Hello,

We supply tent makers, sail lofts and leather shops, and we want a bench-mounted hand press for setting eyelets. We expect to sell 4,000 a year.

It should come ready for 6 mm self-piercing eyelets: 0.3 mm sheet, 4.5 to 5 mm high, with flange and washer just under 14 mm across. They go into cloth, tarpaulin or leather up to 1.5 mm thick. The operator has one hand on the press and one on the work, so the eyelet must stay in place in the press until it is set. A 6 mm thick roll of seam must pass under a loaded eyelet, and the eyelet must reach 70 mm in from the edge of the work.

Our customers own other dies, and these must fit without dismantling the press. The upper ones have a 1/4-20 UNC stud 9.5 mm long, the lower ones a shank 11.9 mm across and 12 mm long. The tallest need 40 mm clear with our dies out.

A 200 N pull must give at least 1.2 kN at the dies. People do lean on these presses, so a 600 N pull must not bend or dent anything. The press must open by itself when let go. For card and soft board, the user must be able to set it to stop up to 2 mm short of fully shut.

Benches are crowded. The base may take 220 x 90 mm, held with M6 bolts, and there is often a shelf 500 mm above the bench. One person carries it to site work, so please stay under 6 kg.

A busy shop sets 300 eyelets a day, 250 days a year, and expects ten years from a press. Many workshops are unheated and damp.

Regards

## Design

## What the eyelet and the hand ask for

A 5 mm eyelet hanging from the upper die, with a 6 mm seam under it, needs at least 11 mm of opening. I take a 13 mm stroke, which leaves 8 mm under the eyelet.

The force target is 1.2 kN from 200 N, so the ratio must be at least 6:1 at the end of the stroke, and more to cover friction and the return spring. The 600 N pull is the strength case. The duty is 300 x 250 x 10 = 750,000 strokes.

## Turning 200 N into 1.2 kN

| Choice | Option | Verdict |
|---|---|---|
| Drive | Lever whose heel slides on the ram's top | Chosen: one casting and one pin |
| | Lever joined to the ram by a link | No sliding contact, but a link and two more pins |
| | Rack and pinion | The same ratio takes a toothed sector of 23 mm pitch radius and a rack cut in the ram |
| Grip | Behind, pivot in front of the ram | Chosen: the front stays clear for the work |
| | In front, pivot behind the ram | The grip comes down over the cloth and pulls about 142 mm outside the base, against 34 mm |
| Frame | Cast C | Chosen: 4,000 a year carries a pattern |
| | Welded plate | The guides must be bored after welding anyway, and every frame needs a jig |

The pivot lies 22.5 mm in front of the ram's axis and the middle of the grip 210 mm from the pivot. When the dies shut, the heel touches the ram 23.1 mm behind the pivot. Greased friction (0.15) at heel and pin raises that to an effective 24.7 mm. So 200 N x 210 / 24.7 = 1,700 N on the ram. Less 62 N of spring and about 55 N of guide friction, 1.58 kN reaches the dies. With the pivot 30 mm away this would fall to about 1.2 kN, with no margin. At 15 mm the lever's 19 mm hub would run into the 14 mm ram.

## The heel's three arcs

The setting load wants a large radius. An R20 arc alone, however, would start about 17 mm in front of the ram's axis, off its 14 mm top. So an R6 toe makes the first 9 mm, which is free travel and then the cut through the cloth. The R20 flank then takes over and finishes 0.6 mm from the ram's axis. An R10 back carries the motion on when no dies are fitted.

At 600 N the heel pushes with 600 x 210 / 24.7 = 5.1 kN on a line 12.6 mm long. That gives a contact pressure of √(5,100 x 102,000 / (π x 12.6 x 20)) = 810 MPa. Leaving out friction, a plain heel of ductile iron with 320 MPa yield would settle without further flattening only up to about 4 x 320/√3 = 740 MPa, and sliding friction lowers that to about 630 MPa. It would take a slight flat. So the lever is cast in pearlitic EN-GJS-700-2, and its heel is induction hardened to at least 50 HRC, like the ram's top. A hardened insert would do the same at the price of another piece and a fit. At 50 HRC I reckon with 1,200 MPa yield, which lifts the limit to 4 x 1,200/√3 = 2,770 MPa, or about 2,360 MPa with friction.

The toe takes the load when something thick blocks the dies. At the very top of the stroke it touches the ram 17 mm behind the pivot, or 18.5 mm with friction, on a line only 7.5 mm long. There 600 N makes 600 x 210 / 18.5 = 6.8 kN. An R2 toe would bear √(6,800 x 102,000 / (π x 7.5 x 2)) = 3,840 MPa, far too much even when hardened. R6 brings that down to 2,210 MPa. The toe's margin is only about 6%, and the limit rests on the yield I assumed, so 600 N on blocked dies is not shown yet. The hardened heel's yield must be measured before release, and the proof pull must include blocked dies.

## A C-frame that cloth can enter

The throat is 82 mm deep, and 80 mm at the height of the cloth. Pressing tries to open the C, so the throat's edge is in tension and carries a flange 30 mm wide and 8 mm thick. Leaving out the column's widening toward its foot, 5 kN x 105 mm gives about 53 MPa in bending. Direct pull adds 6 MPa, and the hand's 600 N about 80 mm behind the column's middle some 5 MPa. That makes about 65 MPa, low for EN-GJL-250. With blocked dies, 6.8 kN raises bending and direct pull to about 80 MPa. The hand then also pulls some 450 N backward, about 300 mm above the throat's deepest point, which adds 14 MPa. That makes about 94 MPa, still under two fifths of the iron's strength.

Two guides, 101 to 124 mm and 162 to 178 mm above the bench, take the side load of the sliding heel. The window between them takes the return spring. The ram has 0.06 mm of clearance.

## Opening again, stopping short

The spring stands on the lower guide and lifts a 3 mm cross pin through the ram. The upper guide stops that pin, which also keeps the ram captive. At 1.95 N/mm, the spring is squeezed 19 mm at rest (37 N) and 32 mm when shut (62 N).

An M6 screw behind the ram sets the depth. Run up 25 mm, it meets the lever 2.9 mm before the dies shut and still has 9 mm of thread in its boss. The sloping lever touches only the front edge of the screw's head, 5 mm off its axis. There 600 N makes 600 x 210 / 52 = 2.4 kN, and 2,400 x 5 / 10.7 = 1,120 MPa in bending under the head, against 640 MPa yield for a class 8.8 screw. The screw holds to about 300 N and bends at 600 N, so the stop must be made stouter before release. A set screw beside a flat on the ram keeps the ram from turning while a die is screwed in.

## Holding, cutting and rolling the eyelet

A solid sprung nose would have to match the eyelet's bore closely to hold it by friction. I use a slit pin in two halves, spread by a 4 mm ball and a small spring. A 6 mm bore closes each half by 0.1 mm.

The lower die's post is 5.9 mm at its foot and tapers to 5.3 mm, so it can enter a barrel about 0.3 mm off centre. The cloth is cut at the foot, and the groove round it rolls the barrel over the washer. The pressing force runs through faces: ram end, cap collar, die body, eyelet, lower die shoulder, table. Threads only hold the dies in place.

## Pieces, materials and processes

| Piece | Material | Process, and what it asks |
|---|---|---|
| Frame | Grey iron | Sand cast, parted on the centre plane, machined, painted; 1.5° draft, stock on milled faces, guides bored in one pass |
| Lever | Ductile iron | Sand cast, hub and heel milled, eye reamed, painted; stock there, heel induction hardened before painting |
| Grip | Closed-cell NBR foam | Moulded over a core pin; bore under the tang's size |
| Ram | C45, chromed | Turned, top hardened, ground; thread left soft |
| Lower and upper die | C45, nickelled | Turned, faces milled and hardened, ground; grooves a round tool can cut |
| Die cap | C45, blackened | Turned and threaded; relief behind the thread |
| Fingers | C45, nickelled | Turned as one pin, slit, parted off as a pair, hardened |
| Return spring, die spring | Spring steel | Cold coiled, closed ends |

Bought: 8 x 32 mm dowel (pivot), 3 x 26 mm coiled spring pin, 4 mm ball, set screws M4, M5 and M8, M6 x 40 stop screw and its nut.

## Order of assembly

1. Squeeze the return spring into the window and pass the ram down through guides and spring.
2. Hold the spring down and drive in the cross pin.
3. Run the guide screw to the ram's flat, back it off an eighth of a turn and lock the thread.
4. Push the grip on the lever, grease heel and eye, set the lever in the fork and press in the pivot pin.
5. Fit the stop screw with its nut.
6. Drop in the lower die. Load the upper die with fingers, ball, spring and cap, lock the cap and screw the die into the ram.
7. Shut the dies to seat them, then tighten the lower die's screw.

## Check against the brief

- **1.2 kN from 200 N:** met, 1.58 kN at the end of the stroke, where the ratio is worst.
- **600 N without damage:** missed at the depth stop, whose M6 screw bends if 600 N is pulled against it and must give way to a stouter one. The rest is to be tested. By the sums the hardened heel holds with the dies shut: it bears 810 MPa, against about 2,360 MPa. With them blocked it bears up to 2,210 MPa, too close to call until its yield is measured. The lever's arm sees under 100 MPa in bending, against 420 MPa yield. The pivot pin sees about 45 MPa in shear, or 65 MPa with the dies blocked. The thin bar over the frame's window and the fork's ears, which the pressed pin strains as well, are not covered by a hand sum and need a proof pull.
- **Setting 6 mm eyelets in 1.5 mm material:** to be tested. Cutting and rolling are worked out on paper only, and the worst stack of fits uses nearly all of the post's lead-in.
- **Eyelet stays in place:** to be tested with real eyelets.
- **6 mm seam under the eyelet:** met, 8 mm.
- **70 mm reach:** met, 80 mm at the cloth.
- **Customers' dies:** met; 12 mm of 1/4-20 thread, a 12 mm socket and 44.5 mm clear.
- **Opens by itself:** to be tested. The 37 N at rest is about 1.5 times the estimated load of lever and ram, which is narrow if the grease is stiff.
- **Stops 2 mm short:** met, up to 2.9 mm.
- **Base 220 x 90 mm, M6 bolts:** met, 192 x 76 mm with two 6.6 mm holes.
- **500 mm shelf:** met, 454 mm with the lever thrown right up and 395 mm at rest.
- **Under 6 kg:** met, estimated at 5.0 kg.
- **Ten years' use:** to be tested. The return spring works between about 470 and 800 MPa, close to the limit for unpeened wire. The die spring swings further, from about 290 to 850 MPa when the dies meet empty. Both need a fatigue sum from the wire maker's curves before release.
- **Damp workshops:** to be tested. Paint and plating cover most of the outside, but the guide bores and the fork's slot are bare iron, and the die cap, pins and set screws are only blackened. All of these depend on oil.

design.py (build123d, millimetres) builds the pieces and their assembly, and ends with product, the parts list, where each made piece names the folder of its shop programs. Its other words: bodies: what moves as one, the first standing still; joins: how the copies of a body hold; joints: a tree, each at 0 in the pose drawn; after: joints that move first; holds_by: the pair that keeps a setting, or hand, or load; stops: copies that meet at the end of a range; followers: pushed along until they touch; springs: their two ends; order: each copy with the way it comes from, and how far; show: about six seconds of the product at work; stands: false if it is held, hung or bolted down; mounted: what a wall, door or bench holds; comes_out: pulls right out; yearly: how many are made in a year; spec: the ratings, loads, sizes and flows of such a product.

FILE: design.py
"""Bench grommet press. The ram's axis is x = y = 0; both castings part on the plane y = 0, in which the lever swings."""
from functools import cache
from math import asin, atan2, degrees, radians, sqrt, tan

from build123d import *


UP = (Align.CENTER, Align.CENTER, Align.MIN)
DOWN = (Align.CENTER, Align.CENTER, Align.MAX)
SIDE = Rot(90, 0, 0)  # turns +z into -y
DRAFT = 1.5

# Frame; outlines are side views, as corners (x, z, radius)
BASE_FRONT, BASE_REAR, BASE_W, BASE_H, BASE_R = -42, 150, 76, 19, 9
TABLE_Z, TABLE_END, TABLE_RUNOUT = 17, 27, 2
TABLE_EDGE, EDGE_CUTTER = 1, 9  # chamfer round the table, and the cutter's size at the table's level
BASE_STOCK, TOP_STOCK = 3, 2
BOLT_D, BOLTS = 6.6, [(BASE_FRONT + 10, 29), (BASE_REAR - 10, -29)]  # for M6 bench bolts
SPOT_D = 14  # seat for the rear bolt's washer, level with the table
SOCKET_D, SOCKET_MOUTH = 12, 13  # for the usual 11.9 mm lower die shank
SET_D, SET_L, SET_Z = 8, 30, 10.5
WEB_T, FLANGE_W, FLANGE_T, PANEL_DEPTH = 16, 30, 8, 3
FLARE, FLARE_ANGLE = Plane((45, 0, 150)).rotated((0, 30, 0)), 4.5  # from here the column thickens toward its foot
THROAT_X, THROAT_Z, THROAT_R, ROOT_Z = 82, 103, 52, 8  # web and flange stand in the base from ROOT_Z
FLANGE = [(4, THROAT_Z), (THROAT_X, THROAT_Z, THROAT_R), (THROAT_X, 40, 70), (THROAT_X - 7, ROOT_Z), (THROAT_X + FLANGE_T, ROOT_Z),
          (THROAT_X + FLANGE_T, THROAT_Z + FLANGE_T, THROAT_R + FLANGE_T), (4, THROAT_Z + FLANGE_T)]
WEB = [(-38, 106, 21), (85, 106, 55), (85, ROOT_Z), (148, ROOT_Z), (136, 40, 50), (123, 140, 122), (33, 171), (33, 176), (-38, 176)]
WINDOW = [(-21, 122, 6), (23, 122, 6), (23, 164, 3), (-21, 164, 3)]
PANEL = [(24, 134), (97, 106, 75), (96, 45, 3), (123, 45, 5), (111, 134, 92), (28, 157)]
GUIDE_D, LOWER_BOSS_D, LOWER_GUIDE, UPPER_GUIDE = 14, 34, (101, 124), (162, 178)
PIVOT_X, PIVOT_Z, PIVOT_D, PIVOT_L = -22.5, 202, 8, 32
PIVOT_FIT = 0.01  # the m6 pin is so much over its size, and the ears are reamed so much under
FORK_W, FORK_FRONT, EAR_R = 33, -39, 11
SLOT_W, SLOT_R, LAND_Z = 16, 34, 200
SLOT_AT = [(PIVOT_X + 18.5, PIVOT_Z + 11.5), (FORK_FRONT + 2, LAND_Z + SLOT_R)]  # two arcs: the slot's floor, and the land that stops the lever
STOP_X, STOP_Z, STOP_BOSS_D, STOP_D = 33, 179, 17, 6
STOP_L, STOP_THREAD_L, STOP_DRILL_L, STOP_RISE = 40, 36, 40, 25  # raised by STOP_RISE, the screw still has 9 in the boss
HEX_AF, HEAD_H, NUT_H, NUT_GAP = 10, 4, 5.2, 0.8
KEY_D, KEY_L, KEY_Z, KEY_PLAY = 5, 6, 171, 0.1  # guide screw, thread-locked an eighth of a turn clear of the ram's flat

# Lever, about its pivot
ARM_T, ARM_PANEL_DEPTH = 14, 1.5
ARM = [(-9, -10.5, 9), (10.5, -10.5, 9), (10.5, 3.5, 2), (26.5, 3.5, 9), (26.5, 26, 4), (80, 71, 170), (101, 110, 25), (114, 124),
       (106, 134), (84, 117, 70), (46, 71, 190), (-16, 30, 34)]
ARM_PANEL = [(14, 44, 7), (25, 32, 7), (76, 75, 160), (93, 107, 4), (86, 113, 4), (49, 68, 190)]
HUB_D, HUB_T, HUB_STOCK, EYE_D = 19, 15.8, 2, 8.1
# The milled heel is three arcs: the toe brings the eyelet through the cloth, the flat flank sets it, the back runs out
TOE_X, TOE_R, FLANK_R, BACK_R = 17, 6, 20, 10  # the toe also bears a full pull on blocked dies
HEEL_SLOPES = (-8, 28, 43, 90)  # where the arcs begin and end
HEEL_LEAD, HEEL_CUTTER = 1.9, 6  # straight run before the toe, clear of the ram's edge
GRIP_AT, GRIP_ANGLE, TANG_D = (108, 126.5), 42, 18
TANG_L, GRIP_STRETCH = 82, 2
GRIP_D, GRIP_BEAD_D, GRIP_L, GRIP_BEAD_L = 27, 28.5, 88, 14
LIFT = 33  # degrees that the lever can be raised, until it meets the land; let go, it falls back on the ram

# Ram and return spring
RAM_D, RAM_FOOT, RAM_L, CHAMFER = 13.94, 61.5, 146.5, 0.3
FLAT_Y, FLAT_L = 6, 42  # the flat runs on inside the upper guide
PIN_D, PIN_L, PIN_ANGLE = 3, 26, -30  # cross pin, slanted so that it can be driven in past the web
STUD_D, STUD_PITCH, STUD_L = 6.35, 1.27, 9.5  # 1/4-20 UNC, the usual upper die thread
RAM_THREAD_L, RAM_DRILL_D, RAM_DRILL_L = 12, 5.1, 15
SPRING_D, SPRING_WIRE, SPRING_COILS, SPRING_FREE = 20, 1.6, 5.5, 54  # free length

# Dies for 6 mm self-piercing eyelets: sheet 0.3, 4.5 to 5 high, flange and washer just under 14 across
DIE_D, LOWER_H, UPPER_H = 19, 14, 16
SHANK_D, SHANK_L = 11.9, 12
SEAT_D, SEAT_DEPTH, RIM_GROOVE_R = 14, 0.2, 0.5  # the seat is shallower than the washer is thick
POST_D, POST_LAND, CURL_R = 5.9, 0.5, 0.75  # the post's foot fits the barrel's bore as a punch fits its die
POST_TAPER = 30  # degrees a side; it leads in a barrel that comes down off centre
DISH_AT, DISH_W, DISH_DEPTH, NECK_R = 4.5, 3, 0.3, 1  # ring seat for the eyelet's neck and crown
FACE_D, FACE_RELIEF = 15, 0.5  # outside the flange the upper die falls back from the cloth
BORE_D, FLOOR_T, NOSE_HOLE_D = 10, 3, 6.2
COLLAR_D, COLLAR_T = 15, 1.5
PLUG_D, PLUG_L, DIMPLE_D = 9.9, 7, 3.3
RELIEF_D, RELIEF_W, POCKET_D, POCKET_L = 4.7, 2, 4.5, 5.5
LOCK_D, LOCK_L, LOCK_DROP, LOCK_ANGLE = 4, 6, 3, 195
FINGER_D, FINGER_TIP_D, FINGER_LEAD, FINGER_SLIT, FINGER_OUT = 5.9, 5.1, 1.5, 1.2, 3
FINGER_HEAD_D, FINGER_HEAD_T, CUP_D, BALL_D = 9.6, 2.5, 4.8, 4
DIE_SPRING_D, DIE_SPRING_WIRE, DIE_SPRING_COILS, DIE_SPRING_FREE = 4, 0.4, 5, 9

# Sizes that follow
PIN_Z = UPPER_GUIDE[0] - PIN_D / 2
SPRING_L = PIN_Z - PIN_D / 2 - LOWER_GUIDE[1]
CAP_Z = RAM_FOOT - COLLAR_T
UPPER_Z = CAP_Z - UPPER_H
SPREAD = (NOSE_HOLE_D - FINGER_D) / 2  # of each finger, with no eyelet on it
BALL_Z = UPPER_Z + FLOOR_T + FINGER_HEAD_T - CUP_D / 2 + sqrt(BALL_D**2 / 2 - 2 * SPREAD * (FINGER_SLIT + SPREAD))
DIE_SPRING_Z = BALL_Z + sqrt(BALL_D**2 - (DIE_SPRING_D - 2 * DIE_SPRING_WIRE) ** 2) / 2
DIE_SPRING_L = CAP_Z - PLUG_L + POCKET_L - DIE_SPRING_Z
FINGER_RISE = UPPER_H - PLUG_L - FLOOR_T - FINGER_HEAD_T
GROOVES = [(POST_D / 2 + CURL_R, POST_LAND, CURL_R), (SEAT_D / 2 - RIM_GROOVE_R, SEAT_DEPTH, RIM_GROOVE_R)]  # in the lower die: place, depth of the centre, radius
STROKE = UPPER_Z - TABLE_Z - LOWER_H
HEEL_Z = RAM_FOOT + RAM_L - PIVOT_Z
FLANK_AT = Vector(TOE_X, HEEL_Z + TOE_R) + Vector(0, FLANK_R - TOE_R).rotate(Axis.Z, HEEL_SLOPES[1])
SWING = degrees(atan2(FLANK_AT.Y, FLANK_AT.X) - asin((HEEL_Z + FLANK_R - STROKE) / FLANK_AT.length))
GRIP_PLACE = Pos(GRIP_AT[0], 0, GRIP_AT[1]) * Rot(0, 90 - GRIP_ANGLE, 0)
PIN_WAY, LOCK_WAY = (Rot(0, 0, angle) * Rot(0, 90, 0) for angle in (PIN_ANGLE, LOCK_ANGLE))


def outline(corners):
    """A face from its corners: (x, y) or (x, y, radius)."""
    with BuildSketch() as face:
        Polygon(*[corner[:2] for corner in corners], align=None)
        for x, y, radius in [corner for corner in corners if len(corner) == 3]:
            fillet(face.vertices().sort_by_distance((x, y))[0], radius)
    return face.sketch


def turned(corners):
    """A solid of revolution about z, from the corners (radius, z) of its half section."""
    with BuildPart() as body:
        with BuildSketch(Plane.XZ):
            add(outline(corners))
        revolve(axis=Axis.Z)
    return body.part


def walls(part):
    """The faces that lie along the pull."""
    return [face for face in part.faces() if abs(face.normal_at().Y) < 0.01]


def rim(part, way=(0, -1, 0)):
    """The edges round the side that faces that way."""
    edges = [edge for face in part.faces() if face.normal_at().dot(Vector(way)) > 0.85 for edge in face.edges()]
    return ShapeList(edge for edge in edges if edges.count(edge) == 1)


def slab(face, width, edge=0):
    """The near half of a cast wall: a side view, drafted from the parting, its edges rounded."""
    with BuildPart() as half:
        with BuildSketch(Plane.XZ):
            add(face)
        extrude(amount=width / 2, dir=(0, -1, 0))
        draft(walls(half), Plane.XZ, DRAFT)
        if edge:
            fillet(rim(half), edge)
    return half.part


def flared(face, width, edge):
    """A slab that thickens toward the column's foot."""
    with BuildPart() as half:
        with BuildSketch(FLARE):
            add(outline([(-150, 0), (-150, -width / 2), (0, -width / 2, 200), (200, -width / 2 - 200 * tan(radians(FLARE_ANGLE))), (200, 0)]))
        extrude(amount=200, both=True)
        add(slab(face, BASE_W), mode=Mode.INTERSECT)
        fillet([e for e in rim(half) if TABLE_Z < e.center().Z < KEY_Z], edge)
    return half.part


def blend(a, b, radius, behind=BASE_FRONT):
    """Two halves joined, with a fillet along their seam."""
    with BuildPart() as both:
        add(a)
        add(b)
        fillet([e for e in both.edges(Select.NEW) if e.center().Y < -0.1 and e.center().X > behind and e.center().Z > TABLE_Z], radius)
    return both.part


def recess(corners, width, depth):
    """The room of a panel that is sunk into the near side of a wall, with sloping, filleted sides."""
    with BuildPart() as room:
        with BuildSketch(Plane.XZ.offset(width / 2 + 0.5)):
            add(outline(corners))
        extrude(amount=depth + 0.5, dir=(0, 1, 0))
        draft(walls(room), Plane.XZ.offset(width / 2), -25)
        fillet(room.faces().sort_by(Axis.Y)[-1].edges(), depth / 2)
    return room.part


def boss(x, diameter, bottom, top, edge):
    """The near half of an upright round boss with drafted ends."""
    with BuildPart() as half:
        with Locations((x, 0, bottom)):
            Cylinder(diameter / 2, top - bottom, align=UP)
        split(bisect_by=Plane.XZ)
        draft(half.faces().filter_by(Axis.Z), Plane.XZ, DRAFT)
        fillet([e for e in half.edges() if e.center().Y < -1], edge)
    return half.part


@cache
def frame_casting():
    """The frame as it leaves the sand, with stock under the base, on the table and on the stop boss."""
    with BuildPart() as base:
        pad = BASE_H + TOP_STOCK
        add(slab(outline([(BASE_FRONT, -BASE_STOCK), (BASE_REAR, -BASE_STOCK), (BASE_REAR, BASE_H), (TABLE_END - 2, BASE_H, 4), (TABLE_END - 7, pad, 6), (BASE_FRONT, pad)]), BASE_W))
        fillet(rim(base).filter_by(Axis.Z), BASE_R)
        fillet([e for e in rim(base, (0, 0, 1)) if e.center().Y < -1], 1.5)
    with BuildPart() as head:  # fork and upper guide
        (low, high), rear, top = UPPER_GUIDE, PIVOT_X + EAR_R, PIVOT_Z + EAR_R
        add(slab(outline([(FORK_FRONT, low, 4), (FORK_W / 2, low), (FORK_W / 2, high), (rear, high, 1), (rear, top, EAR_R), (FORK_FRONT, top, 16)]), FORK_W))
        fillet(rim(head).sort_by(Axis.X)[-1], FORK_W / 2 - 0.5)
        fillet(rim(head), 2.5)
    with BuildPart() as panel:  # it runs out in the web
        add(recess(PANEL, WEB_T, PANEL_DEPTH).rotate(Axis(FLARE.origin - (0, WEB_T / 2, 0), FLARE.z_dir), -FLARE_ANGLE))
        split(bisect_by=Plane.XZ.offset(WEB_T / 2))
    web = flared(outline(WEB) - outline(WINDOW), WEB_T, 4)
    flange = flared(outline(FLANGE), FLANGE_W, 2.5)
    guide = boss(0, LOWER_BOSS_D, *LOWER_GUIDE, 2)
    with BuildPart() as frame:
        add(blend(web, flange, 3.5, behind=GUIDE_D / 2))
        add(blend(base.part, web, 8))
        add(blend(base.part, flange, 9))
        add(blend(web, guide, 2.5))
        add(blend(web, head.part, 2))
        add(blend(web, boss(STOP_X, STOP_BOSS_D, UPPER_GUIDE[0] - 2, STOP_Z + TOP_STOCK, 1), 2))
        add(panel.part, mode=Mode.SUBTRACT)
        mirror(about=Plane.XZ)
    return frame.part


def table_rim(offset):
    """The top of the table's chamfer in plan, moved outward by offset; the front follows the draft."""
    out = offset - TABLE_EDGE
    side, front, end = BASE_W / 2 + out, BASE_FRONT - out, TABLE_END - TABLE_EDGE - EDGE_CUTTER / 2
    corner = front + side * tan(radians(DRAFT))
    with BuildLine(mode=Mode.PRIVATE) as path:
        FilletPolyline((end, -side), (corner, -side), (front, 0), (corner, side), (end, side), radius=BASE_R + out)
    return path.wire()


def make_frame():
    with BuildPart() as frame:
        add(frame_casting())
        split(bisect_by=Plane.XY)
        with BuildSketch(Plane.XZ):  # table
            add(outline([(BASE_FRONT - 1, TABLE_Z), (TABLE_END, TABLE_Z, TABLE_RUNOUT), (TABLE_END, 2 * BASE_H), (BASE_FRONT - 1, 2 * BASE_H)]))
        extrude(amount=BASE_W, both=True, mode=Mode.SUBTRACT)
        with BuildSketch(Plane.XY.offset(TABLE_Z)):
            SlotArc(table_rim(EDGE_CUTTER / 2), EDGE_CUTTER)
        extrude(amount=-2 * TABLE_EDGE, taper=45, mode=Mode.SUBTRACT)
        with Locations((0, 0, TABLE_Z)):
            CounterSinkHole(SOCKET_D / 2, SOCKET_MOUTH / 2, TABLE_Z, 90)
        with BuildSketch(Plane.XZ), Locations(*SLOT_AT):  # slot between the ears
            Circle(SLOT_R)
        extrude(amount=SLOT_W / 2, both=True, mode=Mode.SUBTRACT)
        for place, diameter, depth in [
            (Pos(0, 0, UPPER_GUIDE[1]), GUIDE_D, UPPER_GUIDE[1] - LOWER_GUIDE[0]),
            *[(Pos(x, y, BASE_H), BOLT_D, BASE_H) for x, y in BOLTS],
            (Pos(*BOLTS[1], TABLE_Z + BASE_H), SPOT_D, BASE_H),
            (Pos(STOP_X, 0, STOP_Z + TOP_STOCK), STOP_BOSS_D + 1, TOP_STOCK),
            (Pos(STOP_X, 0, STOP_Z), STOP_D, STOP_THREAD_L),
            (Pos(STOP_X, 0, STOP_Z), STOP_D - 1, STOP_DRILL_L),
            (Pos(0, -BASE_W / 2, SET_Z) * SIDE, SET_D, BASE_W / 2),
            (Pos(0, -FORK_W / 2, KEY_Z) * SIDE, KEY_D, FORK_W / 2),
            (Pos(PIVOT_X, -FORK_W / 2, PIVOT_Z) * SIDE, PIVOT_D - PIVOT_FIT, FORK_W),
        ]:
            with Locations(place):
                Cylinder(diameter / 2, depth, align=DOWN, mode=Mode.SUBTRACT)
    return frame.part


@cache
def lever_casting():
    """The lever as it leaves the sand, with stock on hub and heel."""
    with BuildSketch() as hub:
        Circle(HUB_D / 2)
    with BuildPart() as lever:
        add(slab(outline(ARM), ARM_T, 3.5))
        add(recess(ARM_PANEL, ARM_T, ARM_PANEL_DEPTH), mode=Mode.SUBTRACT)
        add(slab(hub.sketch, HUB_T + 2 * HUB_STOCK))
        mirror(about=Plane.XZ)
        add(GRIP_PLACE * Rot(0, 0, 45) * turned([(0, -20), (5, -20), (TANG_D / 2, -5, 30), (TANG_D / 2, TANG_L, 4), (0, TANG_L)]))
    return lever.part


def heel(offset):
    """The heel's side view, moved outward by offset: a straight lead, then toe, flank and back."""
    way = Vector(1, 0).rotate(Axis.Z, HEEL_SLOPES[0])
    toe = Vector(TOE_X, HEEL_Z + TOE_R) + way.rotate(Axis.Z, -90) * (TOE_R + offset)
    with BuildLine(mode=Mode.PRIVATE) as path:
        edge = Line(toe - way * HEEL_LEAD, toe)
        for radius, first, last in zip((TOE_R, FLANK_R, BACK_R), HEEL_SLOPES, HEEL_SLOPES[1:]):
            edge = JernArc(edge @ 1, edge % 1, radius + offset, last - first)
    return path.wire()


def make_lever():
    with BuildPart() as lever:
        add(lever_casting())
        with BuildSketch(Plane.XZ.offset(HUB_T / 2), Plane.ZX.offset(HUB_T / 2)):  # hub faces
            Circle(HUB_D)
        extrude(amount=2 * HUB_STOCK, mode=Mode.SUBTRACT)
        with BuildSketch(Plane.XZ):  # eye and heel
            Circle(EYE_D / 2)
            SlotArc(heel(HEEL_CUTTER / 2), HEEL_CUTTER)
        extrude(amount=HUB_T, both=True, mode=Mode.SUBTRACT)
    return lever.part


def make_grip():
    """A foam sleeve with a bead at each end, stretched over the tang."""
    # The bore is drawn as moulded, the outside as fitted
    bead, waist, bore, length = GRIP_BEAD_D / 2, GRIP_D / 2 - 0.5, (TANG_D - GRIP_STRETCH) / 2, GRIP_L
    return turned([(bore, 0), (bead, 0, 3), (bead, GRIP_BEAD_L - 4, 10), (waist, GRIP_BEAD_L, 6), (waist + 1, length / 2, 600), (waist, length - GRIP_BEAD_L, 6),
                   (bead, length - GRIP_BEAD_L + 4, 10), (bead, length, 6), (0, length), (0, TANG_L), (bore, TANG_L, 4)])


def make_ram():
    with BuildPart() as ram:
        Cylinder(RAM_D / 2, RAM_L, align=UP)
        chamfer(ram.edges().filter_by(GeomType.CIRCLE), CHAMFER)
        Cylinder(STUD_D / 2, RAM_THREAD_L, align=UP, mode=Mode.SUBTRACT)
        Cylinder(RAM_DRILL_D / 2, RAM_DRILL_L, align=UP, mode=Mode.SUBTRACT)
        with Locations((0, -FLAT_Y - RAM_D / 2, RAM_L)):  # the guide screw runs on this flat
            Box(RAM_D, RAM_D, FLAT_L, align=DOWN, mode=Mode.SUBTRACT)
        with Locations(Pos(0, 0, PIN_Z - RAM_FOOT) * PIN_WAY):
            Hole(PIN_D / 2)
    return ram.part


def make_lower_die():
    """The post's taper centres the barrel, which shears the cloth at its foot and rolls outward in the inner groove. The seat presses the washer, whose edge lies over the outer groove."""
    with BuildPart() as die:
        Cylinder(DIE_D / 2, LOWER_H, align=UP)
        Cylinder(SHANK_D / 2, SHANK_L, align=DOWN)
        chamfer([*die.edges().group_by(Axis.Z)[0], *die.edges().group_by(Axis.Z)[-1]], CHAMFER)
        with BuildSketch(Plane.XZ.shift_origin((0, 0, LOWER_H))):
            with Locations((POST_D / 2, 0)):
                Rectangle((SEAT_D - POST_D) / 2, SEAT_DEPTH, align=(Align.MIN, Align.MAX))
                Polygon((0, -POST_LAND), (0, 0), (-POST_LAND * tan(radians(POST_TAPER)), 0), align=None)
            for at, depth, radius in GROOVES:
                with Locations((at, 0)):
                    SlotCenterToCenter(2 * depth, 2 * radius, rotation=90)
        revolve(axis=Axis.Z, mode=Mode.SUBTRACT)
    return die.part


def make_upper_die():
    """The dish's rounded inner wall enters the eyelet's neck, centres it and drives the barrel."""
    with BuildPart() as die:
        add(turned([(0, 0), (FACE_D / 2, 0), (DIE_D / 2, FACE_RELIEF), (DIE_D / 2, UPPER_H - CHAMFER), (DIE_D / 2 - CHAMFER, UPPER_H), (0, UPPER_H)]))
        with Locations((0, 0, UPPER_H)):
            CounterBoreHole(NOSE_HOLE_D / 2, BORE_D / 2, UPPER_H - FLOOR_T)
        with BuildSketch(Plane.XZ), Locations((DISH_AT, DISH_DEPTH)):
            RectangleRounded(DISH_W, DISH_W, NECK_R, align=(Align.CENTER, Align.MAX))
        revolve(axis=Axis.Z, mode=Mode.SUBTRACT)
        with Locations(Pos(0, 0, UPPER_H - LOCK_DROP) * LOCK_WAY):
            Cylinder(LOCK_D / 2, DIE_D, align=UP, mode=Mode.SUBTRACT)
    return die.part

def make_die_cap():
    """The collar carries the load. The cap screw's point sits in the plug's dimple, so the die's body turns the stud."""
    plug, stud, neck, tip = PLUG_D / 2, STUD_D / 2, COLLAR_T + RELIEF_W, COLLAR_T + STUD_L
    lead = stud - RELIEF_D / 2
    with BuildPart() as cap:
        add(turned([(0, -PLUG_L), (plug - CHAMFER, -PLUG_L), (plug, CHAMFER - PLUG_L), (plug, 0), (COLLAR_D / 2, 0), (COLLAR_D / 2, COLLAR_T),
                    (RELIEF_D / 2, COLLAR_T), (RELIEF_D / 2, neck), (stud, neck), (stud, tip - lead), (stud - lead, tip), (0, tip)]))
        with Locations((0, 0, -PLUG_L)):
            Cylinder(POCKET_D / 2, POCKET_L, align=UP, mode=Mode.SUBTRACT)
        with Locations(Pos(0, 0, -LOCK_DROP) * LOCK_WAY * Pos(0, 0, (PLUG_D - DIMPLE_D) / 2)):
            Cone(0, LOCK_D / 2, LOCK_D / 2, align=UP, mode=Mode.SUBTRACT)
    return cap.part


def make_finger():
    """Half of a slit pin, as in the usual gripping die: the ball spreads the pair, and an eyelet hangs on them. They carry no setting load."""
    stem, head, tip = FINGER_D / 2, FINGER_HEAD_D / 2, -FLOOR_T - FINGER_OUT
    with BuildPart() as finger:
        add(turned([(0, tip), (FINGER_TIP_D / 2, tip), (stem, tip + FINGER_LEAD), (stem, 0), (head, 0), (head, FINGER_HEAD_T), (CUP_D / 2, FINGER_HEAD_T), (0, FINGER_HEAD_T - CUP_D / 2)]))
        split(bisect_by=Plane.YZ.offset(FINGER_SLIT / 2))
    return finger.part

def make_spring(diameter, wire, length):
    with BuildPart() as spring:
        Cylinder(diameter / 2, length, align=UP)
        Hole(diameter / 2 - wire)
    return spring.part


def make_pivot_pin():
    with BuildPart() as pin:
        Cylinder((PIVOT_D + PIVOT_FIT) / 2, PIVOT_L)
        chamfer(pin.edges().filter_by(GeomType.CIRCLE), CHAMFER)
    return pin.part


def make_cross_pin():
    # Free, a coiled pin is 4 to 10% over its size and grips a drilled hole; drawn as fitted, its turns as one wall
    with BuildPart() as pin:
        Cylinder(PIN_D / 2, PIN_L)
        chamfer(pin.edges().filter_by(GeomType.CIRCLE), PIN_D / 20)
        Hole(PIN_D * 5 / 16)
    return pin.part


def make_set_screw(diameter, length, pointed=False):
    point = diameter / 2 if pointed else min(0.12 * diameter, 0.6)
    with BuildPart() as screw:
        Cylinder(diameter / 2, length - point, align=DOWN)
        with Locations((0, 0, -length)):
            Cone(diameter / 2 - point, diameter / 2, point, align=UP)
        with BuildSketch():
            RegularPolygon(diameter / 4, 6, major_radius=False)
        extrude(amount=-0.4 * min(length, 1.5 * diameter), mode=Mode.SUBTRACT)
    return screw.part


def hexagon(height):
    with BuildPart() as block:
        with BuildSketch():
            RegularPolygon(HEX_AF / 2, 6, major_radius=False)
        extrude(amount=height)
        flat = HEX_AF / 2
        add(turned([(0, 0), (flat, 0), (flat + 1, 0.6), (flat + 1, height - 0.6), (flat, height), (0, height)]), mode=Mode.INTERSECT)
    return block.part


def make_stop_screw():
    with BuildPart() as screw:
        Cylinder(STOP_D / 2, STOP_L, align=DOWN)
        chamfer(screw.edges().sort_by(Axis.Z)[0], 0.6)
        add(hexagon(HEAD_H))
    return screw.part


def make_locknut():
    with BuildPart() as nut:
        add(hexagon(NUT_H))
        Hole(STOP_D / 2)
    return nut.part


if __name__ == "__main__":
    pivot, finger = Pos(PIVOT_X, 0, PIVOT_Z), make_finger()
    assembly = Compound(children=[
        Location() * make_frame(),  # Frame-1
        pivot * make_lever(),  # Lever-1
        pivot * GRIP_PLACE * make_grip(),  # Grip-1
        pivot * SIDE * make_pivot_pin(),  # Pivot pin-1
        Pos(0, 0, RAM_FOOT) * make_ram(),  # Ram-1
        Pos(0, 0, LOWER_GUIDE[1]) * make_spring(SPRING_D, SPRING_WIRE, SPRING_L),  # Return spring-1
        Pos(0, 0, PIN_Z) * PIN_WAY * make_cross_pin(),  # Cross pin-1
        Pos(0, -FLAT_Y - KEY_PLAY - KEY_L, KEY_Z) * SIDE * make_set_screw(KEY_D, KEY_L),  # Guide screw-1
        Pos(STOP_X, 0, STOP_Z + NUT_H + NUT_GAP) * Rot(0, 0, 20) * make_stop_screw(),  # Stop screw-1
        Pos(STOP_X, 0, STOP_Z) * Rot(0, 0, 50) * make_locknut(),  # Locknut-1
        Pos(0, 0, TABLE_Z) * make_lower_die(),  # Lower die-1
        Pos(0, -SHANK_D / 2 - SET_L, SET_Z) * SIDE * make_set_screw(SET_D, SET_L),  # Die screw-1
        Pos(0, 0, CAP_Z) * make_die_cap(),  # Die cap-1
        Pos(0, 0, UPPER_Z) * make_upper_die(),  # Upper die-1
        Pos(0, 0, CAP_Z - LOCK_DROP) * LOCK_WAY * Pos(0, 0, (PLUG_D - DIMPLE_D) / 2 + LOCK_L) * make_set_screw(LOCK_D, LOCK_L, pointed=True),  # Cap screw-1
        *[Pos(0, 0, UPPER_Z + FLOOR_T) * Rot(0, 0, angle - 45) * Pos(SPREAD, 0) * finger for angle in (0, 180)],  # Finger
        Pos(0, 0, BALL_Z) * Sphere(BALL_D / 2),  # Ball-1
        Pos(0, 0, DIE_SPRING_Z) * make_spring(DIE_SPRING_D, DIE_SPRING_WIRE, DIE_SPRING_L),  # Die spring-1
    ])

BLUE, ABOVE, NEAR = "#1080b8 paint", [0, 0, 1], [0, -1, 0]
product = {
    "name": "Bench grommet press",
    "yearly": 4000,
    "pieces": {
        "Frame": {"folder": "frame", "material": "cast iron", "finish": BLUE,  # grey iron EN-GJL-250, no weaker grade
                  "threads": [{"male": False, "d": STOP_D, "pitch": 1, "from": [STOP_X, 0, STOP_Z], "to": [STOP_X, 0, STOP_Z - STOP_THREAD_L]}]},
        "Lever": {"folder": "lever", "material": "ductile iron", "finish": BLUE},  # EN-GJS-700-2; the heel is induction hardened to at least 50 HRC and runs greased
        "Grip": {"folder": "grip", "material": "foam", "finish": "black rubber"},  # closed-cell NBR, which bears the ram's oil
        "Ram": {"folder": "ram", "material": "steel C45", "finish": "chrome",
                "threads": [{"male": False, "d": STUD_D, "pitch": STUD_PITCH, "from": [0, 0, 0], "to": [0, 0, RAM_THREAD_L]}]},
        "Return spring": {"folder": "return_spring", "material": "spring steel", "finish": "nickel"},  # music wire EN 10270-1 DH
        "Lower die": {"folder": "lower_die", "material": "steel C45", "finish": "nickel"},
        "Upper die": {"folder": "upper_die", "material": "steel C45", "finish": "nickel"},
        "Die cap": {"folder": "die_cap", "material": "steel C45", "finish": "blackened steel",
                    "threads": [{"male": True, "d": STUD_D, "pitch": STUD_PITCH, "from": [0, 0, COLLAR_T + RELIEF_W], "to": [0, 0, COLLAR_T + STUD_L]}]},
        "Finger": {"folder": "finger", "material": "steel C45", "finish": "nickel"},
        "Die spring": {"folder": "die_spring", "material": "spring steel", "finish": "blackened steel"},  # black phosphate and oil
        "Pivot pin": {"bought": f"hardened dowel pin ISO 8734 {PIVOT_D}x{PIVOT_L} m6", "material": "bearing steel 100Cr6", "finish": "blackened steel"},
        "Cross pin": {"bought": f"coiled spring pin ISO 8750 {PIN_D}x{PIN_L}", "material": "spring steel", "finish": "blackened steel"},
        "Guide screw": {"bought": f"ISO4026 M{KEY_D}x{KEY_L}", "finish": "blackened steel"},
        "Die screw": {"bought": f"ISO4026 M{SET_D}x{SET_L}", "finish": "blackened steel"},
        "Cap screw": {"bought": f"cone point set screw ISO 4027 M{LOCK_D}x{LOCK_L}", "material": "alloy steel 42CrMo4", "finish": "blackened steel",
                      "threads": [{"male": True, "d": LOCK_D, "pitch": 0.7, "from": [0, 0, 0], "to": [0, 0, LOCK_D / 2 - LOCK_L]}]},
        "Stop screw": {"bought": f"ISO4017 M{STOP_D}x{STOP_L}", "finish": "zinc steel"},
        "Locknut": {"bought": f"ISO4032 M{STOP_D}", "finish": "zinc steel"},
        "Ball": {"bought": f"BALL {BALL_D}"},
    },
    "bodies": {
        "frame": ["Frame-1"],
        "lever": ["Lever-1", "Grip-1"],
        "ram": ["Ram-1", "Cross pin-1", "Die cap-1", "Upper die-1", "Cap screw-1", "Die spring-1"],
        "fingers": ["Finger-1", "Finger-2", "Ball-1"],
        "stop": ["Stop screw-1"],
        "locknut": ["Locknut-1"],
    },
    "joins": [["Pivot pin-1", "Frame-1", "press"], ["Cross pin-1", "Ram-1", "press"], ["Grip-1", "Lever-1", "press"],
              ["Guide screw-1", "Frame-1", "glue"]],  # thread lock; the screw is a key for the ram's flat and must not clamp it
    "joints": [
        # Lever and ram end where these dies meet; with both dies out they run on, to about 55 degrees and 20 mm, onto the stop screw
        {"name": "lever", "type": "hinge", "on": "frame", "moves": "lever", "at": [PIVOT_X, 0, PIVOT_Z], "axis": [0, 1, 0], "range": [-LIFT, SWING], "holds_by": "hand"},
        {"name": "ram", "type": "slide", "on": "frame", "moves": "ram", "at": [0, 0, PIN_Z], "axis": [0, 0, -1], "range": [0, STROKE]},
        {"name": "fingers", "type": "slide", "on": "ram", "moves": "fingers", "at": [0, 0, UPPER_Z], "axis": ABOVE, "range": [0, FINGER_RISE]},
        {"name": "stop", "type": "screw", "on": "frame", "moves": "stop", "at": [STOP_X, 0, STOP_Z], "axis": ABOVE, "pitch": 1,
         "range": [0, 360 * STOP_L], "comes_out": True, "after": {"locknut": 180}, "holds_by": ["Locknut-1", "Frame-1"]},
        # The nut runs the whole thread, and comes off once the screw is out; this range is what setting the stop takes
        {"name": "locknut", "type": "screw", "on": "stop", "moves": "locknut", "at": [STOP_X, 0, STOP_Z], "axis": ABOVE, "pitch": 1,
         "range": [-360 * STOP_RISE, 360 * NUT_GAP], "after": {"stop": 360 * STOP_RISE}},
    ],
    # The lower die's post lifts both fingers alike
    "followers": [{"joint": "ram", "between": ["Ram-1", "Lever-1"], "toward": -1}, {"joint": "fingers", "between": ["Finger-1", "Lower die-1"], "toward": -1}],
    "stops": [
        {"joint": "ram", "at": STROKE, "between": ["Upper die-1", "Lower die-1"]},
        {"joint": "lever", "at": -LIFT, "between": ["Lever-1", "Frame-1"]},
        {"joint": "ram", "at": 0, "between": ["Cross pin-1", "Frame-1"]},
        {"joint": "fingers", "at": 0, "between": ["Finger-1", "Upper die-1"]},
        {"joint": "fingers", "at": FINGER_RISE, "between": ["Finger-1", "Die cap-1"]},
    ],
    "springs": [
        {"copy": "Return spring-1", "from": ["frame", [0, 0, LOWER_GUIDE[1]]], "to": ["ram", [0, 0, LOWER_GUIDE[1] + SPRING_L]]},
        {"copy": "Die spring-1", "from": ["fingers", [0, 0, DIE_SPRING_Z]], "to": ["ram", [0, 0, DIE_SPRING_Z + DIE_SPRING_L]]},
    ],
    "order": [
        {"put": ["Frame-1"]},
        {"put": ["Return spring-1"], "from": NEAR, "travel": 50},  # squeezed to go in, and held down until the cross pin is home
        {"put": ["Ram-1"], "from": ABOVE, "travel": 160},
        {"put": ["Cross pin-1"], "from": Plane(PIN_WAY).z_dir, "travel": 60},
        {"put": ["Guide screw-1"], "from": NEAR, "travel": 35},
        {"group": "handle", "steps": [{"put": ["Lever-1"]}, {"put": ["Grip-1"], "from": Plane(GRIP_PLACE).z_dir, "travel": 100}]},
        {"put": ["@handle"], "from": ABOVE, "travel": 40},
        {"put": ["Pivot pin-1"], "from": NEAR, "travel": 60},
        {"group": "stop", "steps": [{"put": ["Stop screw-1"]}, {"put": ["Locknut-1"], "from": [0, 0, -1], "travel": 45}]},
        {"put": ["@stop"], "path": [[0, 0, 38], [0, -50, 0]]},
        {"put": ["Lower die-1"], "path": [[0, 0, SHANK_L + 2], [0, -60, 0]]},
        {"put": ["Die screw-1"], "from": NEAR, "travel": 40},
        {"group": "upper die", "steps": [
            {"put": ["Upper die-1"]},
            {"put": ["Finger-1", "Finger-2"], "from": ABOVE, "travel": 25},
            {"put": ["Ball-1"], "from": ABOVE, "travel": 20},
            {"put": ["Die spring-1"], "from": ABOVE, "travel": 20},
            {"put": ["Die cap-1"], "from": ABOVE, "travel": 20},
            {"put": ["Cap screw-1"], "from": Plane(LOCK_WAY).z_dir, "travel": 15},
        ]},
        {"put": ["@upper die"], "path": [[0, 0, -STUD_L - 0.3], [0, -60, 0]]},
    ],
    "show": [{"move": {"lever": SWING}, "seconds": 1.8}, {"move": {"lever": 0}, "seconds": 1.2}, {"move": {"lever": SWING}, "seconds": 1.8}, {"move": {"lever": 0}, "seconds": 1.2}],
    "stands": False,
    "mounted": ["Frame-1"],  # by two M6 bolts of the user's own
    "spec": {
        "size": [200, BASE_W, 395],
        "grams": 5000,
        "mates": [["Ram-1", "1/4-20"]],
        "work": [{"drive": "lever", "by": "arm", "out": "ram", "travel": STROKE, "newtons": 1500}],
        "loads": [{"joint": "lever", "newtons": 600}],
    },
}
